**Background**

We supply brake systems to a large motorcycle manufacturer. Its touring models need a twin-pump brake pressure modulator: an electrohydraulic unit that boosts both brakes, links them and prevents wheel lock. Prices are renegotiated every year.

**Goals**

- With power, each further bar at a lever adds at least 3 bar at its wheel. Either lever brakes both wheels.
- Each wheel circuit receives at least 4 cm³/s.
- Anti-lock control can fully release a wheel with up to 80 bar at the lever.
- Without power, each lever still moves 1.4 cm³ into its wheel circuit and loses no more than 15 bar.
- Each lever circuit takes up at least 0.5 cm³, so that the lever has travel.
- A failed pump drive leaves the other wheel boosted.
- Fluid leaking between lever and wheel circuits, or between the two lever circuits, shows outside.

**Constraints**

- 56,000 units a year; works price €290 at the start, with room for 3 % a year.
- Within 220 mm long, 200 mm high and 135 mm wide, with caps and fittings; 4.35 kg.
- 12 V battery, 35 A main fuse, rated input 380 W.
- All pressure circuits hold 180 bar. DOT 4 fluid; road spray.
- Mounting: two M6 screws from below, 86 mm apart, tightened to 8 N m.
- Four brake lines with 8 mm plugs, held by 1 mm wire clips. Bleeding through 5 mm hose.
- The maker is a mid-sized hydraulics firm with machining, grinding, welding, assembly and test bays. Its regular suppliers cover forging, castings, plastics, rubber, sheet metal, sintering, springs, fasteners, heat treatment, plating and electronics.

---

## What the numbers ask for

There are two channels, each with a lever circuit and a wheel circuit that must not mix. Three cases size them: boosting at up to 180 bar, releasing a locked wheel against the rider's hand, and braking with a dead battery.

## Fitting two pumps and two valves into 220 mm

| Choice | Taken | Rejected, and why |
|---|---|---|
| Pump drive | one motor for each pump | one shared motor: its failure takes the boost from both wheels |
| Arrangement | valves above the motors, axes parallel | valves behind the motors: 121.5 mm of motor and shaft plus 110.5 mm of valve is 232 mm |
| Transmission | eccentric on the motor shaft | reducer: more pieces against the price aim, and the torque is not needed |
| Boost control | lever pressure loads a ball valve | pressure set by software alone: the boost ratio then hangs on sensors |

The unit becomes a stack: pump block, valve body, intermediate plate, electronics housing. The motors stand 48 mm apart, the valves 50 mm apart and 43 mm higher. That leaves 3 mm of metal between coil pocket and motor channel.

## A plunger the motor can drive

Each motor is a bought 12 V, 100 W brushed unit: 0.18 N m at 5,300 rpm, 0.6 N m peak. An eccentric with 1 mm throw gives a 6 mm plunger a 2 mm stroke.

- Flow: 28.3 mm² × 2 mm × 88 strokes/s = 5.0 cm³/s. A 5 mm plunger gives only 3.5.
- Average torque at 180 bar: 18 N/mm² × 56.5 mm³ / 2π = 0.16 N m before friction.
- Peak torque: 509 N × 1 mm = 0.51 N m, plus a little for the return spring. An 8 mm plunger needs 0.9 N m, beyond the motor's peak.

Carried by the motor alone, the 5 mm shaft would see at least 509 N × 12.5 mm / 12.3 mm³ = 520 MPa, reversing every turn. A needle bearing therefore carries its far end. A track roller on the eccentric spares the plunger from rubbing. A cartridge relief valve limits each wheel circuit to 180 bar.

## One ball sets the boost and the release

The pump circulates fluid through an open seat back to the reservoir. Lever pressure pushes a 4 mm rod against a 4 mm ball and shuts that seat until the wheel pressure balances it.

- Seat 2.05 mm: ratio (4 / 2.05)² = 3.8. A 2.4 mm seat gives 2.8, too little.
- The 6 N control spring holds the valve open until 6 N / 12.6 mm² = 4.8 bar at the lever.
- To release a wheel, the coil pulls the rod's armature back with 110 N when hot. With the spring, 116 N / 12.6 mm² = 92 bar. A 5 mm rod would stop at 59 bar.

A linking piston behind each armature feels the other lever. It pushes once that lever leads by 12 N / 12.6 mm² = 9.5 bar. Its own circuit's pressure acts against it, so the coil fights the stronger lever, not the sum of both.

## Braking with a dead battery

The rod still shuts the ball. A separate 12 mm residual piston then moves 113 mm² × 14 mm = 1.58 cm³ into the wheel circuit; a 10 mm piston would give 1.1. Its spring rises from 67 to 115 N, which costs 5.9 to 10.2 bar plus seal friction. The preload must keep the piston home until the ball has shut.

Lever travel comes from a sprung 9.5 mm metering piston with 8 mm stroke: 0.57 cm³.

## Keeping four circuits apart

The residual pistons, linking pistons and control rods each run through two seals with a vented gap between them, so a leak weeps outside. With one seal, lever fluid could pass along the control rod into the reservoir's return unseen. Spray can reach the gap, so the rod is of hardened stainless steel. Its second seal lies under the valve seat's face, which keeps 7.1 mm² to rest on: 47 mm² × 18 N/mm² / 7.1 mm² = 119 MPa, well below the yield of 6061-T6. The reservoir has a chamber, float switch and filler for each channel.

## Holding the stack at 180 bar

Pressure parts the pump block and valve body with 2 × 292 mm² × 18 N/mm² = 10.5 kN, and the residual springs add 0.13 kN. Three M5 class 10.9 screws clamp with 8 kN each. The middle one lies nearest the load and takes about 6.7 kN. That leaves 16 % for tightening scatter and settling, so a tightening method that keeps its preload above 6.7 kN must be set before release.

The plate sees 2 × 319 mm² × 18 N/mm² = 11.5 kN. An M6 screw carries about 6.5 kN of it, 320 MPa, half the yield of class 8.8; two M5 beside the transfer seals take the rest, 2.5 kN each. Their preload is still to be set, above these loads. The housing's corner screws are not counted.

## Pieces, materials and what 56,000 a year allows

| Pieces | Material | Process and its demands |
|---|---|---|
| Pump block, valve body, plate | aluminium 6061-T6 | extruded profiles, milled; straight drillings, plugged at the mouth where no port closes them |
| Housing, pump cover, bracket | aluminium A380 | die-cast; draft and even walls |
| Eccentric | 16MnCr5 | metal injection moulded, case-hardened, ground |
| Barrel, valve seat, inlet seat | stainless 420 | turned, hardened, ground |
| Plunger | 100Cr6 | cold headed, hardened, ground |
| Pump plug; residual piston | C10C; stainless 304 | cold headed, then finished |
| Control piston | 11SMnPb30 | turned from hexagon bar, nickel plated |
| Pole; its tube | C10C; stainless 304 | turned, laser-welded |
| Linking and metering pistons | stainless 303 | turned |
| Metering cylinder | aluminium 6061-T6 | turned, anodised |
| Bleed screws, nipples, couplings | 11SMnPb30 | turned from hexagon bar, zinc plated |
| Reservoir; filler caps | PP-GF30; PP | injection moulded |
| Seals, hoods, caps | EPDM, for DOT 4 | moulded; reservoir gasket die-cut |
| Springs | stainless 304 or spring steel | coiled; residual and metering springs shot-peened |
| Control board | FR4 | four-layer circuit board |

Aluminium serves the mass target. The pressure blocks are wrought because pores in a casting could join neighbouring drillings. L-shaped profiles for the pump block and valve body save milling, and so serve the price. The housing holds no pressure, so it is cast.

Motors, coils, bearings, rod rollers, balls, relief valves, strainers, pressure sensors, float switches, connectors, O-rings, spacers and screws are bought.

## Wires through wet blocks

Motor tails and coils open into a dry tray in the valve body. Their leads pass through the plate's window to latching plugs on one board, with slack so that the housing can be held off while they are fitted. The front sensors' plugs have four poles and do not fit the rear's three-pole sockets. Each channel has its own 25 A fuse. The board measures the current of each motor and coil, and pulses the motors to keep the running unit within 31.6 A. One 20-way socket takes the motorcycle's harness; each float switch has a socket of its own. Brake lines clip into four couplings on top.

## Building and servicing it

1. Press the shaft bearings into the pump block; screw on the motors with their eccentrics.
2. Fit barrels, plungers, pump valves and cover, then residual springs, seats and balls.
3. Put the control rods' second seals into the valve body; slide it over the motor tails against 2 × 67 N of spring, and bolt it.
4. From the tray, load springs, control pistons, pole tubes and coils; fit the plate.
5. Plug in the leads and close the housing.
6. Add metering cylinders, bleed screws, reservoir and couplings; fill, bleed and test.

Seven bleed points take 5 mm hose. The two nipples in the plate's top slot stand 5 mm higher, so that a ring spanner clears it. Changing a motor means parting the stack.

## Check against the brief

| Target | Verdict |
|---|---|
| 3 bar per bar | met from 4.8 to about 52 bar at the lever: 3.8 by area; above that the relief valve holds the wheel at 180 bar. Seal friction to be tested |
| Linked braking | met with power; a lever used alone reaches the other wheel from (12 + 6) N / 12.6 mm² = 14.3 bar |
| 4 cm³/s | 5.0 swept at rated speed; near 180 bar each motor draws 15 A instead of 13 and turns slower, so the flow there must be worked out from its speed curve; filling losses and the current limit's cost to be tested |
| Release at 80 bar | 92 bar by calculation, before friction; at 80 bar, 116 N − 8 N/mm² × 12.6 mm² = 15 N is left for the friction of two rod seals, which must be measured |
| No power: 1.4 cm³, 15 bar loss | missed until the ball is sure to shut first (see below); then 1.58 cm³, and 10.2 bar from the spring, more with the higher preload, friction to be tested |
| Lever takes 0.5 cm³ | met: 0.57 |
| One drive fails | met for motor and pump |
| Leaks show outside | met: two seals with a vented gap between them at the residual piston, the linking piston and the control rod; the 6 N spring must overcome the friction of the rod's two seals, which is to be tested |
| 220 × 200 × 135 mm | 198 × 175 × 120 without the two lever valves called for below; whether they fit in the room left must still be checked |
| 4.35 kg | missed: estimated 4.85 kg, without the two lever valves called for below. Losing 0.5 kg means 185 cm³ less aluminium in the pressure blocks: will the buyer accept the excess? |
| 380 W | met by a limit: unthrottled, the unit would take 2 × (13 + 3) A × 12 V = 384 W at rated motor load with both coils on, and more near 180 bar, where each motor draws an estimated 15 A; so the board keeps the whole running unit within 380 W / 12 V = 31.6 A. With the coils off, the motors need 2 × 15 A = 30 A and are not throttled; with both on, 31.6 − 6 = 25.6 A is left for them, at some cost in flow, and the lever valves called for below will take their share too |
| 35 A main fuse | met while running: 31.6 A by the limit above, without which 2 × (15 + 3) A = 36 A would flow when both coils act near 180 bar; the limit and the starting peaks are to be tested |
| 180 bar | screws hold by calculation only if the preloads named above are kept; the blocks' thinnest walls must be worked out, then blocks and seals tested |
| Fluid and spray | EPDM and sealed joints chosen; to be tested |
| Mounting | two M6 at 86 mm, met; 8 N m / (0.2 × 6 mm) = 6.7 kN, about 66 MPa of shear over the 12 mm of thread against some 160 MPa for 6061-T6, met; the harness bracket's eye lies under one of them, so a 2.5 mm steel spacer, glued to the plate, lies under the other and keeps the unit level |
| Lines, hose | sizes met: four 8 mm sockets with 1 mm clips, seven 5.8 mm barbs for 5 mm hose; the clips' hold against 50 mm² × 18 N/mm² = 0.9 kN isn't shown and must be worked out with the lines' plugs |
| 56,000 a year | processes chosen for it; rate to be tested |
| €290, 3 % a year | neither is shown: the unit is not costed yet, and must be before release; served by direct drive, extruded blanks, die-cast covers and bought motors |

Weak spots, all still open:

- When the coil takes wheel pressure more than about 10 bar below lever pressure, the residual piston runs to its stop and the lever sinks by 1.58 cm³. A valve that is open without current must shut the lever's way to that piston from the coil's first pull until the pump has raised wheel pressure back to lever pressure, or fails to, at a cost in room, mass, current and price. The model below has neither this valve nor the higher preload of the residual spring yet, and the unit stays unreleased until both are in.
- Above about 90 bar at the lever, a wheel is not fully released. The buyer must say whether riders pull harder than the 80 bar asked for; if so, the coil must be stronger.
- Ball and residual piston start only about 1 bar apart (4.8 and 5.9 bar), so friction could reverse their order and, without power, let the piston's fluid escape to the reservoir. The residual spring needs more preload, set from friction measured with both rod seals in place; the 15 bar loss limits it.
- One controller serves both channels, so its failure can take the boost from both wheels. Does the buyer allow that, or must each channel have its own?
- Both mounting screws stand in one row, and the pump end reaches 161 mm beyond them. The motorcycle's vibration loads must be had from the buyer and the screws and plate worked out for them; then vibration needs a test.

design.py (build123d, millimetres) builds the pieces and their assembly, and ends with product, the parts list, where each made piece names the folder of its shop programs. Its other words: bodies: what moves as one, the first standing still; joins: how the copies of a body hold; flexible: thin and springy; cables: drawn only; order: each copy with the way it comes from, and how far; show: about six seconds of the product at work; stands: false if it is held, hung or bolted down; mounted: what a wall, door or bench holds; part_of: the larger machine; yearly: how many are made in a year; spec: the ratings, loads, sizes and flows of such a product. Part 1 of 3:

FILE: design.py
"""Twin-pump brake pressure modulator: two pumps, two control valves and their electronics in one stack."""
import math
from collections import namedtuple
from functools import cache

from build123d import *


# The unit's frame: x from the pumps to the electronics, 0 at the valve body's sealing face; y toward the bleed nipples,
SIDES = (1, -1)
TO_PUMP, TO_BOX, UP, DOWN = (-1, 0, 0), (1, 0, 0), (0, 1, 0), (0, -1, 0)

# Stack
WIDTH, HEIGHT, CORNER = 110, 104, 2.5
HALF = WIDTH / 2
FLANGE_X, SHOULDER_X, JOINT_X = -22, -17, -67
PLATE_T, HOUSING_END = 18, 48
MOTOR_Y, MOTOR_Z, MOTOR_D = 26, 24, 42
VALVE_Y, VALVE_Z = 69, 25
CORNER_SCREWS = [(y, s * (HALF - 5)) for y in (5, HEIGHT - 5) for s in SIDES]

# Fits and seals
RUN, SLIP, LEAD = 0.04, 0.06, 0.4  # running and slip clearance, lead-in
PRESS, FINE_PRESS = 0.03, 0.015  # interference of barrels, sleeves and drawn cups, and of ground shafts and pins
GROOVE_W, GROOVE_H, SLIDING_GROOVE_H, FACE_SEAT = 2, 1.2, 1.25, 1.15  # for O-rings of 1.5 cord
LIGHT_GROOVE_H, BACK_UP_T = 1.3, 0.8  # light squeeze on the plunger, which a spring returns at speed, and PTFE back-up rings
FINE_GROOVE_W, FINE_GROOVE_STEP = 1.4, 1.6  # for O-rings of 1 cord; the step is on the diameter
SMALL_RING, MIDDLE_RING, LARGE_RING, CORD = 7, 9.5, 14, 1.5  # face seals between the blocks
EXPANDER_D, EXPANDER_L = 5, 5.5  # plugs that close the cross drillings
WASHER_T, LARGE_WASHER_T, FLAT_WASHER_T = 1, 1.5, 0.8
BALL_D = 4  # control valves and the side port
PUMP_BALL, BALL_SEAT, BALL_ROOM, BALL_LIFT = 3, 2.2, 4, 0.8  # pump valves

# Valve body
TRAY_DEPTH, TRAY_RIM, TRAY_R = 12, 4.5, 18
SEAL_INSET, SEAL_GROOVE_W, SEAL_GROOVE_DEPTH, TRAY_SEAL_W, TRAY_SEAL_T = 1.4, 2.2, 1.3, 1.7, 1.6
FOOT_STEP_X, FOOT_STEP = -14, 1
STRIP_Y0, STRIP_Y1, FLANK_Z, FLANK_R = 43.5, 50.5, 46.5, 8.5
FLANK_TOP, LEDGE_Y, LEDGE_Z = 81, 99, 41
BELLY_Y, BELLY_R, FACET_ANGLE = 39.5, 22.5, 25
PAD_Y, PAD_Z0, PAD_Z1, PAD_R = 113, 10.5, 39.5, 12
VALLEY_X = -15
METER_X, COUPLING_X, GALLERY_Y = -30, -55.5, 96
LEVER_PORT_Y, LEVER_BOSS_D = 114, 21
TRANSFER_Y, TRANSFER_Z, TRANSFER_BOSS = 52, 44.5, 6.5
COIL_D, COIL_FLOOR, COIL_PIN = 34, -37, 13
FOOT_D, FOOT_FLOOR, SPRING_ROOM_D, SPRING_ROOM_END, SPRING_POCKET_D, SPRING_FLOOR = 17.5, -44, 13.7, -56.5, 9.2, -59.5
WHEEL_SENSOR_Y, WHEEL_SENSOR_Z = 52, 7.5
TAP_OFF_Y, TAP_OFF_Z = 66, 9  # wheel pressure crosses to its sensor here
TIE_SCREWS = [(86, 39.5), (86, -39.5), (68, 0)]  # M5 class 10.9, 8 kN each against 10.6 kN in all at 180 bar
# One M6 and an M5 beside each transfer seal hold the plate against 11.5 kN at 180 bar, with the housing off
PLATE_SCREW_X, PLATE_SCREW_Y, FLANK_SCREW_Y, FLANK_SCREW_Z, FLANK_BOSS = 29, 82, 42.5, 46, 5
FLANK_SCREWS = [(FLANK_SCREW_Y, s * FLANK_SCREW_Z) for s in SIDES]
DOWELS = [(63, s * 41) for s in SIDES]
METER_NIPPLE, METER_NIPPLE_RISE, METER_NIPPLE_SPLAY = (-13, 108.5, 33), 38, 26
METER_FLOOR = 99.5

# Intermediate plate
BULGE = [(PLATE_T, 55.5), (37.5, 62), (37.5, 84.5), (PLATE_T, 89.5)]
BULGE_X, BULGE_R, BULGE_ROOT_R = BULGE[1][0], 8, 5
POCKET_X0, POCKET_X1, POCKET_Y0, POCKET_Y1, POCKET_R, POCKET_Z = 6.5, 35.5, 62.5, 84.5, 7, 42
WINDOW_Y0, WINDOW_Y1, WINDOW_Z, NOTCH_Y, NOTCH_Z, WINDOW_R = 7, 41, 37, 60, 16, 6.5
MOUNT_X, MOUNT_Z = 11, 43
TALL_X = 7.5
TALL_PORT, TALL_PASSAGE, TALL_BALL = 15, 4, 5
LINK_NIPPLE, LINK_NIPPLE_LEAN, NIPPLE_SLOT = (7, 101.5, 7.5), 28, (8.5, 32)
LINK_NIPPLE_RISE = 5  # lifts their hexagons out of the slot for a ring spanner
CROSS_X, LINK_X, CROSS_OFFSET, SIDE_OFFSET = 12, 28.5, 3, 2.5  # drillings that link the channels
SPIGOT_D, SPIGOT_L, CHAMBER_D, CHAMBER_END, LINK_END = 9.5, 6, 8, 19, 31
LEVER_SENSOR_Y = 48
PILOTS, PILOT_D, PILOT_L, PILOT_DEPTH = CORNER_SCREWS[::3], 6, 7, 4  # two dowel sleeves place the housing on its gasket

# Pump block
BLOCK_Z, BLOCK_Y0, BLOCK_Y1, BLOCK_R = 47.5, 4, 103, 19
MOTOR_FACE, STEP_X, BLOCK_END, OVERHANG_Y = -100, -121, -141, 57.5
BOSS_Y, BOSS_Z, BOSS_STEP_X, BOSS_STEP_Z, SLOT_Y = 14, 14, -135.5, 20, 27
WELL_FLOOR = 92
SPIGOT_BORE, SPIGOT_DEPTH, CRANK_D, CRANK_FLOOR = 22.5, 5, 22, -118.7
BEARING_D, BEARING_W, THRUST_D, THRUST_T = 9, 9, 15, 1  # needle bearing HK0509 and thrust washer AS0515 at the shaft's end
PUMP_X, BARREL_D, BARREL_Y, BARREL_TOP, PLUG_D = -112.5, 12, 39, 66, 12.2
INLET_Y, INLET_ROOM, INLET_THREAD, INLET_SEAT_L, INLET_POCKET, INLET_FLOOR, INLET_D = 52, -133.5, 6.5, 8, -120.5, -119.5, 2
RETURN_D, RETURN_END, SEAT_D, SEAT_L = 9, -73.5, 8, 12.5
SEAT_FLOAT = 0.15  # room behind the valve seat, which wheel pressure holds against the valve body
SEAT_FLOOR = JOINT_X - SEAT_L - SEAT_FLOAT
RELIEF_VALVE_X, RELIEF_THREAD = -96.5, 5.5
SUCTION, STRAINER_D, STRAINER_L = (-123.5, WELL_FLOOR, 9), 6, 7
WEEP_Z, WEEP_W, WEEP_DEPTH = 21.3, 1.5, 0.4
WHEEL_PORT_X, WHEEL_PORT_Z = -132, 36
COVER_SCREWS = [(61, 39.5), (61, -39.5), (33, 0)]

# Motor and pump
MOTOR_FLANGE_T, MOTOR_FLANGE_D, EAR_PITCH, EAR_TIP, EAR_W = 7, 44, 25.5, 29.5, 7
MOTOR_L, SHAFT_D, SHAFT_L, TAIL_RING = 89, 5, 28.5, 83  # from the flange's face
THROW, JOURNAL_D, CAM_RING_D, CAM_RING_W, CAM_COLLAR_D, CAM_COLLAR_T, CAM_BALANCE = 1, 10, 19, 9.8, 17, 1.8, 0.5  # track roller RSTO6
PLUNGER_D, PLUNGER_L, BARREL_CEILING, OUTLET_FLOOR, OUTLET_ROOF = 6, 15.5, 58.8, 61.5, 71
PLUNGER_Y = MOTOR_Y + CAM_RING_D / 2

# Control valve
TUBE_D, TUBE_BORE, WELD_X, TUBE_FLOAT = 15.5, 13.5, -9, 0.1
POLE_X, POLE_GAP = -16, 0.15  # at rest the armature stands that gap off its pole
ARMATURE_AF, ARMATURE_L, ROD_D, ROD_L = 13, 28, 4, 34.8
ROD_SEAL_D = 5.65  # recesses for the rod's two O-rings, whose friction the control spring must beat
ROD_RINGS, ROD_VENT_X = (SPRING_FLOOR - FINE_GROOVE_W / 2, JOINT_X + FINE_GROOVE_W / 2), (SPRING_FLOOR + JOINT_X) / 2
VALVE_LIFT, CUP_D, CUP_DEPTH, VALVE_BORE, SEAT_RING = 0.4, 4.4, 5.2, 2.05, 9.5
LINK_PIN_D, LINK_COLLAR, LINK_HEAD_END, LINK_RINGS, LINK_VENT_X = 3, (16.5, 18.5), 27, (21.3, 25.3), 23
COIL_CUSHION = 1.6  # gap between coil and plate for a 2 mm O-ring

# Residual piston, which brakes without power
RESIDUAL_Y, RESIDUAL_Z, RESIDUAL_D, RESIDUAL_STROKE = 80.5, 9.5, 12, 14
RESIDUAL_HOME, RESIDUAL_RING, RESIDUAL_FRONT, RESIDUAL_FLOOR = -47.5, -70, -73, -120.5

# Metering cylinder
METER_BORE, METER_STROKE, METER_BARREL_D, METER_ROOF, METER_TOP, METER_PISTON_TOP = 9.5, 8, 19.5, 143, 146, 113
HOOD_D0, HOOD_D1, HOOD_STEP, HOOD_TOP, HOOD_WALL = 29.5, 23.5, 132, 151, 2

# Nipples and couplings
NIPPLE_PORT, NIPPLE_AF, NIPPLE_HEX, NIPPLE_TOP = 10, 7, (1.5, 5.5), 13
CAP_Z0, NIPPLE_CAP, PORT_CAP = 5.5, (11, 12.5, 9.5), (14.5, 14.4, 12)  # height, rim and top
TALL_AF, TALL_SHANK, TALL_TOP = 8, 18, 65
COUPLING_D, COUPLING_AF, COUPLING_HEX, COUPLING_L, COUPLING_BORE = 15.8, 16, (6, 13), 16, 8
CLIP_Z, CLIP_SPAN, CLIP_WIRE, CLIP_SLOT, CLIP_BOW = 10, 7, 1, 1.2, 10

# Reservoir
TANK_X0, TANK_X1, TANK_NOSE, TANK_Z, TANK_NOSE_Z = -70, -115, -130, 38, 12
TANK_H, TANK_WALL, TANK_LIP, TANK_BOSS_D, NECK_H = 17.5, 2.2, 2.5, 10.5, 20.5
TANK_GASKET_T, BEAD_H, BEAD_W, BEAD_INSET = 2, 0.45, 1.1, 0.2  # only a narrow bead under the walls presses the gasket
TANK_Y = BLOCK_Y1 + TANK_GASKET_T
CAP_Y = TANK_Y + NECK_H + FACE_SEAT
SLEEVE_D, LONG_SLEEVE, SHORT_SLEEVE = 6, 10, 7  # steel sleeves in the bosses take the screws' force and set the gasket's squeeze
NOSE_SCREW = (-135, 0)
TANK_SCREWS = {**{(x, s * 42): sleeve for x, sleeve in ((-74, LONG_SLEEVE), (-118, SHORT_SLEEVE)) for s in SIDES}, NOSE_SCREW: SHORT_SLEEVE}
FILLER, SWITCH, VENT_X, VENT_H = (-85, 19), (-108, 13), -85, 12
FILLER_THREAD, SWITCH_THREAD, NECK_PITCH, NECK_L, NECK_MOUTH, NECK_RIM, FLOAT_TRAVEL = 18, 16, 1.5, 8.5, 2.5, 5.8, 6

# Pump cover
COVER_T, COVER_WALL, COVER_Y0, COVER_Y1, COVER_Z, COVER_LOBE_Y, COVER_LOBE_Z = 7.5, 2.5, 38, 62, 45.5, 26, 17
COVER_EAR_Y, COVER_EAR_Z = 69, 36

# Electronics
GASKET_T, GASKET_GAP, LAND_D = 2, 1.5, 7.8  # lands round the corner screws reach through the gasket
HOUSING_X = PLATE_T + GASKET_GAP
HOUSING_WALL, HOUSING_BAND, HOUSING_INSET, HOUSING_EDGE_R, DRAFT = 2.5, 2.5, 0.6, 3.5, 1
RELIEF, RELIEF_R, RELIEF_X = 10.5, 5, 24
BOARD_X, BOARD_T, BOARD_INSET, BOARD_NOTCH = 39, 1.6, 4.5, 15
BOARD_SCREWS = [(y, s * z) for y, z in ((21, 44), (86.5, 35)) for s in SIDES]
SOCKET_X0, SOCKET_X1, SOCKET_Z, SOCKET_TOP, SOCKET_NECK_Z, SOCKET_LUG_X = 20, 44, 41, 126, 37, 26
SOCKET_PLAY = 0.4  # round its neck, filled with sealant
BLADE_ROW, PIN_ROW, BLADE_HOLE = 93.5, 97.5, 3.1
PLUG_PITCH, PLUG_HOLE, PEG_PITCH, PEG_OFFSET, PEG_HOLE, COIL_PITCH = 5.7, 1.8, 12.34, 3.18, 3, 3  # Mega-Fit and Micro-Fit headers
BLADES = [-8.25, -2.75, 2.75, 8.25]
PINS = [(y, s * (18 + 4 * k)) for y in (BLADE_ROW, PIN_ROW) for s in SIDES for k in range(4)]
MOTOR_PLUG, COIL_PLUG, WHEEL_PLUG, LEVER_PLUG = (24, MOTOR_Z), (37, MOTOR_Z), (52, 7.5), (48, 44)  # y, z on the board

# Bracket
BRACKET_T, BRACKET_W, BRACKET_EYE, BRACKET_SCREW, BRACKET_ARM = 2.5, 12, 6, (MOUNT_X, 21), (-28, 18, 7)
FLOOR = HALF + BRACKET_T


# ---------------------------------------------------------------- features

# how: "drill" (118 degree point), "flat" (flat floor), "ream" (H7, flat floor), "drill and ream" (H7, with the point), "bore" (H7) or "mill";
# thread: (d, pitch, depth)
Hole = namedtuple("Hole", "name at along d depth how thread lead", defaults=("drill", None, 0))
POINT = math.tan(math.radians(31))


def step(at, along, distance):
    return tuple(Vector(at) + Vector(along).normalized() * distance)


def tapped(name, at, along, d, pitch, length, spare=None, how="drill"):
    return Hole(name, at, along, round(d - pitch, 2), length + (spare or 2.5 * pitch), how, (d, pitch, length), LEAD)


def passage(name, start, end, d, before=0):
    """A drilling from one point to another; on a slope it begins that far before the face."""
    along = Vector(end) - Vector(start)
    return Hole(name, step(start, along, -before), tuple(along.normalized()), d, along.length + before)


def plug_seat(at, along):
    return Hole("expander plug seat", at, along, EXPANDER_D, EXPANDER_L)


def nipple_port(at, along, bore_depth):
    """M6 port for a bleed screw; the edge of the small drilling is its seat."""
    return [tapped("bleed port M6", at, along, 6, 1, NIPPLE_PORT - 1.5, 1.5), Hole("bleed passage", at, along, 3, bore_depth)]


def line_port(name, at):
    return tapped(name + " line port M10x1", at, DOWN, 10, 1, 11.5, 1.5)


def ring_seat(at, along, ring):
    return Hole("O-ring seat", at, along, ring + 2 * CORD, FACE_SEAT, "mill")


def revolved(points):
    """A solid of revolution about z through (diameter, z) points, closed along the axis."""
    corners = [(d / 2, 0, z) for d, z in [(0, points[0][1]), *points, (0, points[-1][1])]]
    corners = [p for k, p in enumerate(corners) if p != corners[k - 1]]
    return Solid.revolve(Face(Wire.make_polygon(corners)), 360, Axis.Z)


def drill(holes):
    for h in holes:
        mouth = h.thread[0] if h.thread else h.d
        points = [(mouth + 2 * h.lead, 0), (mouth, h.lead)]
        if h.thread:
            points += [(mouth, h.thread[2]), (h.d, h.thread[2])]
        points += [(h.d, h.depth), (0, h.depth + h.d / 2 * POINT * h.how.startswith("drill"))]
        add(Plane(h.at, z_dir=h.along).location * revolved(points), mode=Mode.SUBTRACT)


def stepped(z, steps, c=0.3):
    """The (diameter, z) outline of a shaft from z upward through (diameter, end) steps, its outer edges chamfered."""
    points = []
    for k, (d, end) in enumerate(steps):
        below, above = steps[k - 1][0] if k else 0, steps[k + 1][0] if k + 1 < len(steps) else 0
        low, high = [rise if rise < c + 0.22 else c for rise in (max(d - below, 0) / 2, max(d - above, 0) / 2)]
        points += [(d - 2 * low, z), (d, z + low), (d, end - high), (d - 2 * high, end)]
        z = end
    return [p for k, p in enumerate(points) if p != points[k - 1]]


def turn(outline, grooves=()):
    """Revolves an outline and sinks (root diameter, middle, width) grooves into it."""
    add(revolved(outline))
    for root, z, width in grooves:
        add(revolved([(60, z - width / 2), (60, z + width / 2)]) - revolved([(root, z - width), (root, z + width)]), mode=Mode.SUBTRACT)


def hexagon(af, z0, z1, mode=Mode.ADD):
    with BuildSketch(Plane.XY.offset(z0)) as section:
        RegularPolygon(af / 2, 6, major_radius=False)
    extrude(section.sketch, amount=z1 - z0, mode=mode)


def outline(corners):
    """A sketch through (u, v) or (u, v, radius) corners."""
    clockwise = sum(a[0] * b[1] - b[0] * a[1] for a, b in zip(corners, [*corners[1:], corners[0]])) < 0
    with BuildSketch() as s:
        Polygon(*[c[:2] for c in (corners[::-1] if clockwise else corners)], align=None)
        for c in corners:
            if len(c) > 2:
                fillet(s.vertices().sort_by_distance((c[0], c[1], 0))[0], c[2])
    return s.sketch


def mirrored(corners):
    """Closes half an outline about v = 0."""
    return [*corners, *[(c[0], -c[1], *c[2:]) for c in reversed(corners) if c[1]]]


def across(x):
    """Sketch plane square to x: u is y, v is z."""
    return Plane.YZ.offset(x)


def level(y):
    """Sketch plane square to y: u is x, v is -z."""
    return Plane((0, y, 0), (1, 0, 0), UP)


def meter_nipple(s):
    rise, splay = math.radians(METER_NIPPLE_RISE), math.radians(METER_NIPPLE_SPLAY)
    x, y, z = METER_NIPPLE
    return (x, y, s * z), (math.cos(rise) * math.cos(splay), math.sin(rise), s * math.cos(rise) * math.sin(splay))


def link_nipple(s):
    lean = math.radians(LINK_NIPPLE_LEAN)
    x, y, z = LINK_NIPPLE
    return (x, y, s * z), (-math.sin(lean), math.cos(lean), 0)


def residual(s, x):
    return (x, RESIDUAL_Y, s * RESIDUAL_Z)


def suction(s):
    """Mouth and end of the drilling from the reservoir's well to the suction room."""
    x, y, z = SUCTION
    return (x, y, s * z), (INLET_ROOM - 2.5, INLET_Y + 2.5, s * (MOTOR_Z - 3))


def strainer_seat(s):
    """Floor of the strainer's seat, and the way out of it."""
    mouth, end = suction(s)
    out = tuple((Vector(mouth) - Vector(end)).normalized())
    return step(mouth, out, -STRAINER_L), out


def strip_plug(s):
    """Mouth and direction of the slanted drilling from the facet under the strip to the lever port."""
    a, inset = math.radians(FACET_ANGLE), 5.4
    return (COUPLING_X, STRIP_Y0 - inset * math.sin(a), s * (HALF - inset * math.cos(a))), (0, math.cos(a), -s * math.sin(a))


def motor_screws(s):
    return [(MOTOR_Y + k * EAR_PITCH / math.sqrt(2), s * (MOTOR_Z + k * EAR_PITCH / math.sqrt(2))) for k in (1, -1)]


def back(way):
    return tuple(-v for v in way)


# ---------------------------------------------------------------- valve body

def stack_outline(y0=0):
    return outline(mirrored([(y0, HALF - CORNER + y0), (CORNER, HALF), (HEIGHT - CORNER, HALF), (HEIGHT, HALF - CORNER)]))


def frame_outline(inset, radius):
    return outline(mirrored([(inset, HALF - inset, radius), (HEIGHT - inset, HALF - inset, radius)]))


def seal_band(width):
    """A band of this width along the tray seal's groove."""
    middle = SEAL_INSET + SEAL_GROOVE_W / 2
    outer, inner = [frame_outline(inset, TRAY_R + TRAY_RIM - inset) for inset in (middle - width / 2, middle + width / 2)]
    return outer - inner


def tray_outline():
    wall, r, screw_y = HALF - TRAY_RIM, TRANSFER_BOSS, FLANK_SCREW_Y - FLANK_BOSS
    boss = [(screw_y, wall, 4.5), (screw_y, FLANK_SCREW_Z - 2, 3), (TRANSFER_Y - r, TRANSFER_Z - r, r), (TRANSFER_Y + r, TRANSFER_Z - r, r - 0.1), (TRANSFER_Y + r, wall, 4.5)]
    screw_boss = [(HEIGHT - TRAY_RIM, r, 4.5), (PLATE_SCREW_Y - r, r, r - 0.1)]
    return outline(mirrored([(TRAY_RIM, wall, TRAY_R), *boss, (HEIGHT - TRAY_RIM, wall, TRAY_R), *screw_boss]))


def overhang_outline():
    """Section of the valve body over the motors, up to the ledge."""
    facet_z = HALF - (STRIP_Y0 - BELLY_Y) / math.tan(math.radians(FACET_ANGLE))
    with BuildSketch() as s:
        with BuildLine():
            Polyline((BELLY_Y, 0), (BELLY_Y, facet_z), (STRIP_Y0, HALF), (STRIP_Y1, HALF))
            RadiusArc((STRIP_Y1, HALF), (STRIP_Y1 + FLANK_R, FLANK_Z), -FLANK_R)
            Line((STRIP_Y1 + FLANK_R, FLANK_Z), (FLANK_TOP, FLANK_Z))
            TangentArc((FLANK_TOP, FLANK_Z), (LEDGE_Y, LEDGE_Z), tangent=(1, 0))
            Polyline((LEDGE_Y, LEDGE_Z), (LEDGE_Y, 0), (BELLY_Y, 0))
        make_face()
        with Locations((MOTOR_Y, MOTOR_Z)):
            Circle(BELLY_R, mode=Mode.SUBTRACT)
        mirror(about=Plane.XZ)
    return s.sketch


def pad_outline(s):
    """Plan of the raised pad that carries one coupling and one metering cylinder."""
    (x, y, z), splay = METER_NIPPLE, math.radians(METER_NIPPLE_SPLAY)
    foot = x + (y - HEIGHT - 1) * math.tan(math.radians(METER_NIPPLE_RISE)) / math.cos(splay)
    edge = lambda v: foot + (z - v) * math.tan(splay)
    corners = [(JOINT_X, PAD_Z0, PAD_R), (VALLEY_X, PAD_Z0), (edge(VALVE_Z), VALVE_Z), (edge(PAD_Z1), PAD_Z1), (JOINT_X, PAD_Z1, PAD_R)]
    return outline([(c[0], -s * c[1], *c[2:]) for c in corners])


def valley_outline():
    return outline(mirrored([(JOINT_X, PAD_Z0), (VALLEY_X, PAD_Z0, PAD_Z0 - 0.5)]))


@cache
def valve_body_holes():
    holes = [tapped("corner screw M4", (0, y, z), TO_PUMP, 4, 0.7, 12.5) for y, z in CORNER_SCREWS]
    holes += [tapped("plate screw M6", (0, PLATE_SCREW_Y, 0), TO_PUMP, 6, 1, 13)]
    holes += [tapped("flank screw M5", (0, y, z), TO_PUMP, 5, 0.8, 13) for y, z in FLANK_SCREWS]
    holes += [Hole("tie screw", (-TRAY_DEPTH, y, z), TO_PUMP, 5.5, -TRAY_DEPTH - JOINT_X) for y, z in TIE_SCREWS]
    holes += [Hole("dowel", (JOINT_X, y, z), TO_BOX, 4 + RUN, 6.5, "ream", lead=LEAD) for y, z in DOWELS]
    for s in SIDES:
        valve = lambda x: (x, VALVE_Y, s * VALVE_Z)
        sensor = (-TRAY_DEPTH, WHEEL_SENSOR_Y, s * WHEEL_SENSOR_Z)
        port, gallery = (COUPLING_X, LEVER_PORT_Y, s * VALVE_Z), (JOINT_X, GALLERY_Y, s * VALVE_Z)
        nipple, out = meter_nipple(s)
        holes += [
            Hole("motor tail opening", (FLANGE_X, MOTOR_Y, s * MOTOR_Z), TO_BOX, MOTOR_D + 0.3, -TRAY_DEPTH - FLANGE_X, "mill", lead=0.6),
            Hole("coil pocket", valve(-TRAY_DEPTH), TO_PUMP, COIL_D + 1, -TRAY_DEPTH - COIL_FLOOR, "mill"),
            Hole("pole tube seat", valve(COIL_FLOOR), TO_PUMP, FOOT_D, COIL_FLOOR - FOOT_FLOOR, "bore", lead=LEAD),
            Hole("spring room", valve(FOOT_FLOOR), TO_PUMP, SPRING_ROOM_D, FOOT_FLOOR - SPRING_ROOM_END, "flat"),
            Hole("spring pocket", valve(SPRING_ROOM_END), TO_PUMP, SPRING_POCKET_D, SPRING_ROOM_END - SPRING_FLOOR, "flat"),
            Hole("rod seal recess", valve(SPRING_FLOOR), TO_PUMP, ROD_SEAL_D, FINE_GROOVE_W, "flat"),
            Hole("rod guide", valve(SPRING_FLOOR - FINE_GROOVE_W), TO_PUMP, ROD_D + RUN, SPRING_FLOOR - FINE_GROOVE_W - JOINT_X, "ream"),
            Hole("second rod seal recess", valve(JOINT_X), TO_BOX, ROD_SEAL_D, FINE_GROOVE_W, "flat"),
            Hole("weep hole", (ROD_VENT_X, VALVE_Y, s * FLANK_Z), (0, 0, -s), 1.5, FLANK_Z - VALVE_Z - 1),  # from between the control rod's two seals
            Hole("residual seal recess", residual(s, JOINT_X), TO_BOX, RESIDUAL_D + 2 * GROOVE_H, GROOVE_W + BACK_UP_T, "bore", lead=0.3),
            Hole("residual piston room", residual(s, JOINT_X), TO_BOX, RESIDUAL_D + 0.5, RESIDUAL_HOME - JOINT_X, "flat"),
            passage("lever pressure to the residual piston", step(port, (0, 0, s), 3), (COUPLING_X, RESIDUAL_Y + 2.5, s * (RESIDUAL_Z + 3.5)), 3),
            Hole("coil pin", (COIL_FLOOR, VALVE_Y + COIL_PIN, s * VALVE_Z), TO_PUMP, 4, 3.5),
            tapped("sensor port M8x1", sensor, TO_PUMP, 8, 1, 8),
            ring_seat((0, TRANSFER_Y, s * TRANSFER_Z), TO_PUMP, SMALL_RING),
            Hole("lever pressure to the plate", (0, TRANSFER_Y, s * TRANSFER_Z), TO_PUMP, 4, -COUPLING_X),
            plug_seat(gallery, TO_BOX),
            Hole("gallery", gallery, TO_BOX, 3, METER_X + 3 - JOINT_X),
            line_port("lever", port),
            Hole("lever passage", port, DOWN, 4, LEVER_PORT_Y - VALVE_Y - 3),  # into the top of the spring room, which it feeds and bleeds
            tapped("metering port M14x1", (METER_X, PAD_Y, s * VALVE_Z), DOWN, 14, 1, PAD_Y - METER_FLOOR - 1.5, 1.5, "flat"),
            Hole("metering feed", (METER_X - 4, METER_FLOOR, s * VALVE_Z), DOWN, 3, METER_FLOOR - GALLERY_Y),
            *nipple_port(nipple, back(out), 20.5),
            plug_seat(*strip_plug(s)),
            Hole("lever pressure to the strip", *strip_plug(s), 4.2, 58),
            passage("wheel pressure to its sensor", (JOINT_X, TAP_OFF_Y, s * TAP_OFF_Z), step(sensor, TO_PUMP, 10.5), 4, 1),
        ]
    return holes


def make_valve_body():
    with BuildPart() as body:
        extrude(across(FOOT_STEP_X) * stack_outline(), amount=-FOOT_STEP_X)
        extrude(across(FLANGE_X) * stack_outline(FOOT_STEP), amount=FOOT_STEP_X - FLANGE_X)
        with BuildSketch(across(FLANGE_X)):
            with Locations((STRIP_Y1, 0)):
                Rectangle(HEIGHT, WIDTH, align=(Align.MIN, Align.CENTER))
        extrude(amount=SHOULDER_X - FLANGE_X, mode=Mode.SUBTRACT)
        extrude(across(JOINT_X) * overhang_outline(), amount=FLANGE_X - JOINT_X)
        with BuildSketch(across(FLANGE_X)):
            add(overhang_outline())
            with Locations((STRIP_Y1, 0)):
                Rectangle(HEIGHT, WIDTH, align=(Align.MIN, Align.CENTER), mode=Mode.INTERSECT)
        extrude(amount=SHOULDER_X - FLANGE_X)
        with BuildSketch(level(LEDGE_Y)):
            with Locations((METER_X, 0)):
                Rectangle(SHOULDER_X - METER_X, 2 * PAD_Z0, align=(Align.MIN, Align.CENTER))
        extrude(amount=HEIGHT - LEDGE_Y)
        extrude(level(LEDGE_Y) * valley_outline(), amount=HEIGHT - LEDGE_Y, mode=Mode.SUBTRACT)
        for s in SIDES:
            at, out = meter_nipple(s)
            pad = extrude(level(LEDGE_Y) * pad_outline(s), amount=PAD_Y - LEDGE_Y, mode=Mode.PRIVATE)
            add(pad.split(Plane(at, z_dir=out), Keep.BOTTOM))
        with BuildSketch(level(PAD_Y)):
            with Locations(*[(COUPLING_X, s * VALVE_Z) for s in SIDES]):
                Circle(LEVER_BOSS_D / 2)
        extrude(amount=LEVER_PORT_Y - PAD_Y)
        extrude(across(0) * tray_outline(), amount=-TRAY_DEPTH, mode=Mode.SUBTRACT)
        extrude(across(0) * seal_band(SEAL_GROOVE_W), amount=-SEAL_GROOVE_DEPTH, mode=Mode.SUBTRACT)
        drill(valve_body_holes())
    return body.part


# ---------------------------------------------------------------- intermediate plate

def plate_side(grow=0, x0=0, y0=0, y1=HEIGHT):
    """The plate seen from its side; grow moves the wavy face outward."""
    (xa, ya), (xb, yb), (_, yc), (_, yd) = BULGE
    low, high = math.atan2(yb - ya, xb - xa), math.atan2(yd - yc, xb - xa)
    shift = lambda a: grow * math.tan(math.pi / 4 - a / 2)
    root, tip = BULGE_ROOT_R - grow, BULGE_R + grow
    return outline([(x0, y0), (xa + grow, y0), (xa + grow, ya - shift(low), root), (xb + grow, yb - shift(low), tip),
                    (xb + grow, yc + shift(high), tip), (xa + grow, yd + shift(high), root), (xa + grow, y1), (x0, y1)])


def behind_seam(grow, reach=20):
    """All that lies on the plate's side of the wavy seam."""
    return Solid.extrude((Plane.XY.offset(-HALF - reach) * plate_side(grow, -reach, -reach, HEIGHT + reach)).face(), (0, 0, WIDTH + 2 * reach))


def pocket_outline():
    return outline([(x, y, POCKET_R) for x, y in ((POCKET_X0, POCKET_Y0), (POCKET_X1, POCKET_Y0), (POCKET_X1, POCKET_Y1), (POCKET_X0, POCKET_Y1))])


def window_outline():
    return outline(mirrored([(y, z, WINDOW_R) for y, z in ((WINDOW_Y0, WINDOW_Z), (WINDOW_Y1, WINDOW_Z), (WINDOW_Y1, NOTCH_Z), (NOTCH_Y, NOTCH_Z))]))


def side_nipple(s):
    return (LINK_X, VALVE_Y + s * SIDE_OFFSET, s * POCKET_Z), (0, 0, s)


def plate_plugs(s):
    return [((CROSS_X, VALVE_Y - s * CROSS_OFFSET, s * POCKET_Z), (0, 0, -s)), ((0, VALVE_Y + s * CROSS_OFFSET, s * LINK_NIPPLE[2]), TO_BOX)]


@cache
def plate_holes():
    """Each channel's lever pressure works its own control piston and the other's linking piston"""
    holes = [Hole("corner screw", (0, y, z), TO_BOX, 4.5, PLATE_T) for y, z in CORNER_SCREWS]
    holes += [Hole("plate screw", (BULGE_X, PLATE_SCREW_Y, 0), TO_PUMP, 6.6, BULGE_X), Hole("plate screw's head", (BULGE_X, PLATE_SCREW_Y, 0), TO_PUMP, 11, BULGE_X - PLATE_SCREW_X, "mill")]
    holes += [Hole("flank screw", (0, y, z), TO_BOX, 5.5, PLATE_T) for y, z in FLANK_SCREWS]
    holes += [Hole("pilot seat", (PLATE_T, y, z), TO_PUMP, PILOT_D - PRESS, PILOT_DEPTH, "ream", lead=0.3) for y, z in PILOTS]
    holes += [tapped("bracket screw M3", (*BRACKET_SCREW, -HALF), (0, 0, 1), 3, 0.5, 7)]
    for s in SIDES:
        valve = lambda x: (x, VALVE_Y, s * VALVE_Z)
        tall, sensor = (TALL_X, HEIGHT, s * VALVE_Z), (PLATE_T, LEVER_SENSOR_Y, s * VALVE_Z)
        nipple, out = link_nipple(s)
        cross, link = plate_plugs(s)
        holes += [
            tapped("mounting hole M6", (MOUNT_X, 0, s * MOUNT_Z), UP, 6, 1, 12),
            Hole("spigot seat", valve(0), TO_BOX, SPIGOT_D, SPIGOT_L + 1, "ream", lead=LEAD),
            Hole("control chamber", valve(SPIGOT_L + 1), TO_BOX, CHAMBER_D, CHAMBER_END - SPIGOT_L - 1, "flat"),
            Hole("linking bore", valve(CHAMBER_END), TO_BOX, ROD_D, LINK_END - CHAMBER_END, "ream", lead=LEAD),
            Hole("weep hole", (LINK_VENT_X, VALVE_Y, s * POCKET_Z), (0, 0, -s), 1.5, POCKET_Z - VALVE_Z - 1),  # from between the linking piston's two seals
            passage("lever pressure in", (0, TRANSFER_Y, s * TRANSFER_Z), valve(CHAMBER_END - 4), 3, 3),
            tapped("bleed port M8x1", tall, DOWN, 8, 1, 11, TALL_PORT - 11),
            Hole("control bleed passage", tall, DOWN, TALL_PASSAGE, HEIGHT - LEVER_SENSOR_Y),
            Hole("sensor spot face", step(sensor, TO_BOX, 4), TO_PUMP, 16, 4, "mill"),
            tapped("sensor port M8x1", sensor, TO_PUMP, 8, 1, 7.5, 2),
            plug_seat(*cross),
            Hole("cross passage", *cross, 4, POCKET_Z + LINK_NIPPLE[2]),
            plug_seat(*link),
            Hole("link passage", *link, 3, LINK_X + 2),
            *nipple_port(side_nipple(s)[0], (0, 0, -s), POCKET_Z - LINK_NIPPLE[2]),
            *nipple_port(nipple, back(out), (nipple[1] - link[0][1]) / out[1]),
        ]
    return holes


def make_plate():
    with BuildPart() as plate:
        extrude(Plane.XY.offset(-HALF) * plate_side(), amount=WIDTH)
        extrude(across(0) * stack_outline(), amount=BULGE_X, mode=Mode.INTERSECT)
        extrude(across(0) * window_outline(), amount=BULGE_X, mode=Mode.SUBTRACT)
        for s in SIDES:
            extrude(Plane.XY.offset(s * POCKET_Z) * pocket_outline(), amount=s * (HALF - POCKET_Z), mode=Mode.SUBTRACT)
        (x, y, _), out = link_nipple(1)
        with BuildSketch(Plane((x, y, 0), (0, 0, 1), out)):  # seat of the two leaning nipples
            SlotOverall(NIPPLE_SLOT[1], NIPPLE_SLOT[0])
        extrude(amount=10, mode=Mode.SUBTRACT)
        drill(plate_holes())
    return plate.part


# ---------------------------------------------------------------- pump block

def block_outline():
    return outline(mirrored([(BLOCK_Y0, BLOCK_Z, BLOCK_R), (BLOCK_Y1, BLOCK_Z)]))


def slot_outline(z):
    """What is cut away beside and below the two bearing bosses."""
    return outline(mirrored([(0, HALF), (BOSS_Y, HALF), (BOSS_Y, z), (SLOT_Y, z, 5.5)]))


def tank_outline(grow=0):
    nose = math.atan2(TANK_X1 - TANK_NOSE, TANK_Z - TANK_NOSE_Z)
    return outline(mirrored([(TANK_X0 + grow, TANK_Z + grow, 8 + grow), (TANK_X1 - grow * math.tan(math.pi / 4 - nose / 2), TANK_Z + grow, 8 + grow),
                             (TANK_NOSE - grow, TANK_NOSE_Z + grow * math.tan(nose / 2), 8 + grow)]))


def chamber_outline(s, inset, divider, radius):
    """One of the reservoir's two chambers in plan."""
    with BuildSketch() as chamber:
        add(tank_outline(-inset))
        with Locations((TANK_X0, -s * divider)):
            Rectangle(100, 100, align=(Align.MAX, Align.MAX if s > 0 else Align.MIN), mode=Mode.INTERSECT)
        fillet([v for v in chamber.vertices() if abs(abs(v.Y) - divider) < 1e-6], radius)
    return chamber.sketch


def well_outline(s):
    return chamber_outline(s, TANK_WALL - 0.5, 2, 4.3)


@cache
def pump_block_holes():
    """Bores and passages of both pumps and both wheel circuits"""
    holes = [tapped("tie screw M5", (JOINT_X, y, z), TO_PUMP, 5, 0.8, 12) for y, z in TIE_SCREWS]
    holes += [Hole("dowel", (JOINT_X, y, z), TO_PUMP, 4 - FINE_PRESS, 7, "ream", lead=LEAD) for y, z in DOWELS]
    holes += [tapped("reservoir screw M4", (x, BLOCK_Y1, z), DOWN, 4, 0.7, 10.5, 1.3) for x, z in TANK_SCREWS]
    holes += [tapped("cover screw M4", (BLOCK_END, y, z), TO_BOX, 4, 0.7, 10) for y, z in COVER_SCREWS]
    for s in SIDES:
        motor = lambda x: (x, MOTOR_Y, s * MOTOR_Z)
        valve = lambda x: (x, VALVE_Y, s * VALVE_Z)
        inlet = lambda x: (x, INLET_Y, s * MOTOR_Z)
        pump = lambda y: (PUMP_X, y, s * MOTOR_Z)
        tap_off, crank_x, seat_end = (JOINT_X, TAP_OFF_Y, s * TAP_OFF_Z), MOTOR_FACE - SPIGOT_DEPTH - 0.3, INLET_ROOM + INLET_SEAT_L
        bore_end, relief = RESIDUAL_FRONT - RESIDUAL_STROKE - 1, (RELIEF_VALVE_X, WELL_FLOOR, s * RESIDUAL_Z)
        at_pump = Vector(PUMP_X + 5, VALVE_Y, s * (MOTOR_Z - 2))
        under_relief = Vector(tap_off) + (at_pump - Vector(tap_off)) * (RELIEF_VALVE_X - JOINT_X) / (at_pump.X - JOINT_X)
        strainer, out = strainer_seat(s)
        holes += [tapped("motor screw M4", (MOTOR_FACE, y, z), TO_PUMP, 4, 0.7, 10.1, 1.2) for y, z in motor_screws(s)]
        holes += [
            Hole("motor register", motor(MOTOR_FACE), TO_PUMP, SPIGOT_BORE, MOTOR_FACE - crank_x, "bore", lead=LEAD),
            Hole("crank chamber", motor(crank_x), TO_PUMP, CRANK_D, crank_x - CRANK_FLOOR, "flat"),
            Hole("shaft bearing seat", motor(CRANK_FLOOR), TO_PUMP, BEARING_D - PRESS, BEARING_W + 1.5, "ream", lead=0.3),
            ring_seat(valve(JOINT_X), TO_PUMP, MIDDLE_RING),
            Hole("return chamber", valve(JOINT_X), TO_PUMP, RETURN_D, JOINT_X - RETURN_END, "flat"),
            Hole("valve seat bore", valve(RETURN_END), TO_PUMP, SEAT_D, RETURN_END - SEAT_FLOOR, "bore", lead=LEAD),
            Hole("valve gallery", valve(SEAT_FLOOR), TO_PUMP, 4, SEAT_FLOOR - PUMP_X - 3),
            Hole("residual piston bore", residual(s, JOINT_X), TO_PUMP, RESIDUAL_D, JOINT_X - bore_end, "ream", lead=LEAD),
            Hole("residual spring pocket", residual(s, bore_end), TO_PUMP, RESIDUAL_D - 0.5, bore_end - RESIDUAL_FLOOR, "flat"),
            tapped("relief port M8x1", relief, DOWN, 8, 1, WELL_FLOOR - RESIDUAL_Y - 1.5, 1.5),
            passage("residual pressure to the wheel", step(relief, (0, 0, -s), 1.5), under_relief, 3, 1),
            ring_seat(tap_off, TO_PUMP, SMALL_RING),
            passage("wheel pressure to its sensor", tap_off, at_pump, 3.5, 1),
            tapped("pump plug M14x1", pump(WELL_FLOOR), DOWN, 14, 1, 12, 2, "flat"),
            Hole("pump plug seal", pump(WELL_FLOOR - 14), DOWN, PLUG_D, WELL_FLOOR - 14 - BARREL_TOP + 3, "ream", lead=0.3),
            Hole("barrel seat", pump(BARREL_TOP - 3), DOWN, BARREL_D, BARREL_TOP - 3 - BARREL_Y, "ream"),
            Hole("plunger opening", pump(BARREL_Y), DOWN, PLUNGER_D + 0.1, 4, "ream"),
            tapped("gallery plug M8x1", valve(BLOCK_END), TO_BOX, 8, 1, 10.5, 1.5),
            Hole("pressure gallery", valve(BLOCK_END), TO_BOX, 3, PUMP_X - BLOCK_END - 3),
            ring_seat(inlet(BLOCK_END), TO_BOX, LARGE_RING),
            Hole("suction room", inlet(BLOCK_END), TO_BOX, 11, INLET_ROOM - BLOCK_END, "flat"),
            tapped("inlet seat M8x1", inlet(INLET_ROOM), TO_BOX, 8, 1, INLET_THREAD, INLET_SEAT_L - INLET_THREAD, "flat"),
            Hole("inlet ball room", inlet(seat_end), TO_BOX, BALL_ROOM, INLET_POCKET - seat_end, "flat"),
            Hole("inlet spring pocket", inlet(INLET_POCKET), TO_BOX, 2.8, INLET_FLOOR - INLET_POCKET, "flat"),
            Hole("inlet passage", inlet(INLET_FLOOR), TO_BOX, INLET_D, 2),
            line_port("wheel", (WHEEL_PORT_X, BLOCK_Y1, s * WHEEL_PORT_Z)),
            passage("pressure to the wheel line", (WHEEL_PORT_X + 1, BLOCK_Y1 - 12.5, s * (WHEEL_PORT_Z - 2.5)), valve(WHEEL_PORT_X + 5), 3, 2),
            Hole("strainer seat", step(strainer, out, STRAINER_L + 2), back(out), STRAINER_D - PRESS, STRAINER_L + 2, "drill and ream"),
            passage("suction passage", *suction(s), 4, 2),
            passage("crank chamber feed", (PUMP_X + 6.5, WELL_FLOOR, s * (MOTOR_Z + 9.5)), (PUMP_X + 4.5, MOTOR_Y + 5, s * (MOTOR_Z + 9)), 4.5, 0.5),
            passage("return passage", (-78, WELL_FLOOR, s * VALVE_Z), (RETURN_END + 2.5, VALVE_Y + 3.5, s * VALVE_Z), 4, 2),
        ]
    return holes


def weep_groove(s):
    """From between the residual piston's two seals to the open air, so that lever and wheel fluid cannot mix unseen"""
    start, end = (RESIDUAL_Y, s * RESIDUAL_Z), (OVERHANG_Y, s * WEEP_Z)
    return start, tuple(Vector(end) + (Vector(end) - Vector(start)).normalized() * WEEP_W)[:2]


def make_pump_block():
    with BuildPart() as block:
        extrude(across(BLOCK_END) * block_outline(), amount=JOINT_X - BLOCK_END)
        with BuildSketch(across(MOTOR_FACE)):
            Rectangle(OVERHANG_Y, WIDTH, align=(Align.MIN, Align.CENTER))
        extrude(amount=JOINT_X - MOTOR_FACE, mode=Mode.SUBTRACT)
        extrude(across(BLOCK_END) * slot_outline(BOSS_Z), amount=STEP_X - BLOCK_END, mode=Mode.SUBTRACT)
        extrude(across(BLOCK_END) * slot_outline(BOSS_STEP_Z), amount=BOSS_STEP_X - BLOCK_END, mode=Mode.SUBTRACT)
        for s in SIDES:  # the floors of the reservoir's chambers
            extrude(level(WELL_FLOOR) * well_outline(s), amount=BLOCK_Y1 - WELL_FLOOR, mode=Mode.SUBTRACT)
        with BuildSketch(across(JOINT_X)):
            for s in SIDES:
                start, end = weep_groove(s)
                SlotCenterPoint((Vector(start) + Vector(end)) / 2, end, WEEP_W)
        extrude(amount=-WEEP_DEPTH, mode=Mode.SUBTRACT)
        drill(pump_block_holes())
    return block.part


def cover_outline():
    return outline(mirrored([(COVER_LOBE_Y, COVER_LOBE_Z, 4), (COVER_Y0, COVER_LOBE_Z, 2), (COVER_Y0, COVER_Z, 5), (COVER_EAR_Y, COVER_Z, 4), (COVER_EAR_Y, COVER_EAR_Z, 3), (COVER_Y1, COVER_EAR_Z - 5, 3)]))


def cover_hollows():
    """The suction rooms and the pockets that keep the walls even"""
    with BuildPart() as hollows:
        with BuildSketch():
            with Locations(*[(INLET_Y, s * MOTOR_Z) for s in SIDES]):
                Circle(5.5)
            with Locations((INLET_Y - 2, 0)):
                RectangleRounded(19, 27, 3)
            with Locations(*[(46.5, s * 38.5) for s in SIDES]):
                RectangleRounded(12, 8.5, 3)
            with Locations(*[(33.5, s * 10.5) for s in SIDES]):
                RectangleRounded(9.5, 7.5, 3)
        extrude(amount=COVER_T - COVER_WALL, taper=4.5)
        fillet(hollows.edges().group_by(Axis.Z)[-1], 1)
    return hollows.part


def make_pump_cover():
    """Closes both suction rooms. z runs outward from the block's end face; x is the unit's y."""
    with BuildPart() as cover:
        extrude(cover_outline(), amount=COVER_T, taper=2)
        add(cover_hollows(), mode=Mode.SUBTRACT)
        with Locations(*COVER_SCREWS):
            add(revolved([(4.5, 0), (4.5, 3), (7.6, 3), (8.2, COVER_T)]), mode=Mode.SUBTRACT)
    return cover.part


# ---------------------------------------------------------------- pump

CAM_L = CAM_COLLAR_T + CAM_RING_W + 0.1


def make_eccentric(stock=0):
    """z runs from the motor into the block. The collar is set off the other way, as a balance weight. Grinding stock carries the draft."""
    with BuildPart() as eccentric:
        with Locations((-CAM_BALANCE, 0)):
            turn([(CAM_COLLAR_D, 0), (CAM_COLLAR_D, CAM_COLLAR_T)])
        with Locations((THROW, 0)):
            turn([(JOURNAL_D + 4 * stock, CAM_COLLAR_T), (JOURNAL_D + 2 * stock, CAM_L - LEAD), (JOURNAL_D - 2 * LEAD, CAM_L)])
        bore = SHAFT_D - FINE_PRESS
        add(revolved([(bore + 2 * LEAD, 0), (bore - 2 * stock, LEAD + stock), (bore - 4 * stock, CAM_L)]), mode=Mode.SUBTRACT)
    return eccentric.part


def ball_rise(seat, ball):
    """How far a ball's centre stands above the edge of the hole that it closes."""
    return math.sqrt(ball ** 2 - seat ** 2) / 2


# The plunger's stem fills its spring, so that 57 mm3 of stroke meet only 160 mm3 between the two balls: it primes itself
PLUNGER_OUTLINE = stepped(0, [(PLUNGER_D, PLUNGER_L), (4.1, BARREL_CEILING - PLUNGER_Y - THROW - 0.3)])


def make_plunger():
    with BuildPart() as plunger:
        turn(PLUNGER_OUTLINE)
    return plunger.part


BARREL_L = BARREL_TOP - BARREL_Y
BARREL_OUTLINE = stepped(0, [(BARREL_D + PRESS, BARREL_L)], 0.5)
BARREL_HOLES = [
    Hole("seal recess", (0, 0, 0), (0, 0, 1), PLUNGER_D + 2 * LIGHT_GROOVE_H, GROOVE_W + BACK_UP_T, "flat"),
    Hole("plunger bore", (0, 0, 0), (0, 0, 1), PLUNGER_D + 0.03, BARREL_CEILING - BARREL_Y, "flat"),
    Hole("outlet ball room", (0, 0, BARREL_L), (0, 0, -1), BALL_ROOM, BARREL_TOP - OUTLET_FLOOR),
    Hole("outlet seat", (0, 0, BARREL_L), (0, 0, -1), BALL_SEAT, BARREL_TOP - BARREL_CEILING + 0.5),
    Hole("inlet", (BARREL_D / 2, 0, INLET_Y - BARREL_Y), (-1, 0, 0), BALL_SEAT, 4),
    Hole("clocking hole", (4, 0, BARREL_L), (0, 0, -1), 1.5, 2),  # the press ram's pin turns the inlet to its passage
]
OUTLET_BALL_Y = OUTLET_FLOOR - (BALL_ROOM - BALL_SEAT) / 2 * POINT + ball_rise(BALL_SEAT, PUMP_BALL)


def make_barrel():
    with BuildPart() as barrel:
        turn(BARREL_OUTLINE)
        drill(BARREL_HOLES)
    return barrel.part

PUMP_PLUG_L, PUMP_PLUG_RING, PUMP_PLUG_THREAD = WELL_FLOOR - BARREL_TOP, 9, 16
PUMP_PLUG_OUTLINE = stepped(0, [(9, 6), (PLUG_D - SLIP, PUMP_PLUG_THREAD), (14, PUMP_PLUG_L)], 0.5)
PUMP_PLUG_GROOVES = [(PLUG_D - 2 * GROOVE_H, PUMP_PLUG_RING, GROOVE_W)]
PUMP_PLUG_HOLES = [Hole("spring pocket", (0, 0, 0), (0, 0, 1), BALL_ROOM, OUTLET_ROOF - BARREL_TOP, "flat"),
                   Hole("outlet", (4.5, 0, VALVE_Y - BARREL_TOP), (-1, 0, 0), 2.5, 9.5)]
PUMP_PLUG_KEY, PUMP_PLUG_SOCKET = 6, 5


def make_pump_plug():
    with BuildPart() as plug:
        turn(PUMP_PLUG_OUTLINE, PUMP_PLUG_GROOVES)
        drill(PUMP_PLUG_HOLES)
        hexagon(PUMP_PLUG_KEY, PUMP_PLUG_L - PUMP_PLUG_SOCKET, PUMP_PLUG_L, Mode.SUBTRACT)
    return plug.part


# Its ground nose seals on the flat floor of its port
INLET_KEY, INLET_SOCKET = 4, 4
INLET_SEAT_OUTLINE = [(6.8, 0), (8, 0.6), (8, INLET_THREAD - 0.8), (6.6, INLET_THREAD - 0.1), (6.6, INLET_SEAT_L)]
INLET_SEAT_HOLES = [Hole("seat", (0, 0, INLET_SEAT_L), (0, 0, -1), BALL_SEAT, INLET_SEAT_L - INLET_SOCKET), Hole("socket", (0, 0, 0), (0, 0, 1), INLET_KEY - 0.1, INLET_SOCKET + 1)]
INLET_BALL_X = INLET_ROOM + INLET_SEAT_L + ball_rise(BALL_SEAT, PUMP_BALL)


def make_inlet_seat():
    with BuildPart() as seat:
        turn(INLET_SEAT_OUTLINE)
        drill(INLET_SEAT_HOLES)
        hexagon(INLET_KEY, 0, INLET_SOCKET, Mode.SUBTRACT)
    return seat.part


# ---------------------------------------------------------------- control valve

# The tube is not magnetic, so all flux crosses the gap between armature and pole; the two are laser-welded. Their z is the unit's x
FOOT_RING, TUBE_END = (FOOT_FLOOR + COIL_FLOOR) / 2, FOOT_FLOOR + TUBE_FLOAT
POLE_TUBE_OUTLINE = [*stepped(TUBE_END, [(FOOT_D - SLIP, COIL_FLOOR - 0.3), (TUBE_D, WELD_X)], LEAD)[:-2], (TUBE_D, WELD_X)]
POLE_TUBE_GROOVES = [(FOOT_D - 2 * GROOVE_H, FOOT_RING, GROOVE_W)]
POLE_TUBE_HOLES = [Hole("armature bore", (0, 0, TUBE_END), (0, 0, 1), TUBE_BORE, WELD_X - TUBE_END, "ream", lead=LEAD)]
POLE_OUTLINE = [*stepped(POLE_X, [(TUBE_BORE - 0.02, WELD_X), (TUBE_D, 0)])[:3], (TUBE_D, WELD_X), *stepped(WELD_X, [(TUBE_D, 0), (SPIGOT_D - SLIP, SPIGOT_L)], LEAD)[2:]]
POLE_GROOVES = [(SPIGOT_D - 2 * GROOVE_H, SPIGOT_L / 2, GROOVE_W)]
POLE_HOLES = [Hole("pin hole", (0, 0, SPIGOT_L), (0, 0, -1), LINK_PIN_D + 0.6, SPIGOT_L - POLE_X + 0.5, lead=0.6)]


def make_pole_tube():
    with BuildPart() as tube:
        turn(POLE_TUBE_OUTLINE, POLE_TUBE_GROOVES)
        drill(POLE_TUBE_HOLES)
    return tube.part


def make_pole():
    with BuildPart() as pole:
        turn(POLE_OUTLINE, POLE_GROOVES)
        drill(POLE_HOLES)
    return pole.part


# The loose ball finds the seat by itself: the edge between a reamed hole and the cup's ground floor. Gain (4 / 2.05) squared = 3.8
SEAT_NOSE_D, SEAT_NOSE_L = 6.8, 6
SEAT_OUTLINE = stepped(0, [(SEAT_NOSE_D, SEAT_NOSE_L), (SEAT_D - RUN, SEAT_L)], 0.2)  # its face rests on 7.1 mm2 round the rod's seal recess
SEAT_GROOVES = [(SEAT_D - 2 * GROOVE_H, SEAT_RING, GROOVE_W)]
SEAT_HOLES = [Hole("ball cup", (0, 0, 0), (0, 0, 1), CUP_D, CUP_DEPTH, "flat"), Hole("seat", (0, 0, 0), (0, 0, 1), VALVE_BORE, SEAT_L + 1.5, "ream"),
              Hole("return", (SEAT_NOSE_D / 2, 0, CUP_DEPTH - 1.5), (-1, 0, 0), 2, SEAT_NOSE_D + 0.5)]
CONTROL_BALL_X = JOINT_X - CUP_DEPTH + ball_rise(VALVE_BORE, BALL_D) + VALVE_LIFT


def make_valve_seat():
    """z runs from the valve body's face into the pump block."""
    with BuildPart() as seat:
        turn(SEAT_OUTLINE, SEAT_GROOVES)
        drill(SEAT_HOLES)
    return seat.part


# The control piston is the coil's armature. Its z runs from the pole toward the seat; fluid passes along its six flats.
# The rod is pressed in to a gauged length, which sets the valve's lift
ARMATURE_X, ROD_X, SPRING_SEAT = POLE_X - POLE_GAP, CONTROL_BALL_X + BALL_D / 2 + ROD_L, SPRING_FLOOR + FLAT_WASHER_T
CONTROL_L = ARMATURE_L + 3
CONTROL_OUTLINE = stepped(0, [(TUBE_BORE - 0.1, ARMATURE_L), (6.6, CONTROL_L)], 0.2)
CONTROL_HOLES = [Hole("rod seat", (0, 0, CONTROL_L), (0, 0, -1), ROD_D - FINE_PRESS, CONTROL_L - ARMATURE_X + ROD_X + 1, "ream", lead=0.3)]


def make_control_piston():
    with BuildPart() as piston:
        turn(CONTROL_OUTLINE)
        hexagon(ARMATURE_AF, 0, CONTROL_L, Mode.INTERSECT)
        drill(CONTROL_HOLES)
    return piston.part


# The linking piston has a seal for each lever circuit and a weep hole between them. Its z is the unit's x
LINK_OUTLINE = stepped(ARMATURE_X, [(LINK_PIN_D, SPIGOT_L + 3), (4.5, LINK_COLLAR[0]), (CHAMBER_D - 1, LINK_COLLAR[1]), (ROD_D - RUN, LINK_HEAD_END), (2.5, LINK_END)], 0.2)
LINK_GROOVES = [(ROD_D - FINE_GROOVE_STEP, x, FINE_GROOVE_W) for x in LINK_RINGS]


def make_linking_piston():
    with BuildPart() as piston:
        turn(LINK_OUTLINE, LINK_GROOVES)
    return piston.part


# Lever pressure stands on its tail and wheel pressure on its front, so the pump holds it home. Without power the ball must
# shut first, for which the spring still needs more preload; then this piston gives the calipers 1.58 cm3 at the lever's
# pressure less 7 to 12 bar for spring and seals, and more with that preload.
# z runs from its home toward the pumps
RESIDUAL_OUTLINE = stepped(0, [(8, 1.5), (RESIDUAL_D - RUN, RESIDUAL_HOME - RESIDUAL_FRONT), (7.5, RESIDUAL_HOME - RESIDUAL_FLOOR - RESIDUAL_STROKE)], LEAD)
RESIDUAL_GROOVES = [(RESIDUAL_D - 2 * SLIDING_GROOVE_H, RESIDUAL_HOME - RESIDUAL_RING, GROOVE_W)]


def make_residual_piston():
    with BuildPart() as piston:
        turn(RESIDUAL_OUTLINE, RESIDUAL_GROOVES)
    return piston.part


# ---------------------------------------------------------------- metering cylinder

# z is 0 at the face that bears on the sealing washer
METER_Y = PAD_Y + LARGE_WASHER_T
METER_AF, METER_HEX, METER_THREAD = 22, 5, 12
METER_OUTLINE = stepped(-METER_THREAD, [(14, 0), (25.4, METER_HEX), (METER_BARREL_D, METER_TOP - METER_Y)], 0.6)
METER_GROOVES = [(12.6, -0.75, 1.5)]
METER_HOLES = [Hole("piston bore", (0, 0, -METER_THREAD), (0, 0, 1), METER_BORE, METER_ROOF - METER_Y + METER_THREAD, "ream", lead=0.6),
               Hole("vent", (0, 0, METER_TOP - METER_Y), (0, 0, -1), 2, METER_TOP - METER_ROOF + 0.5)]
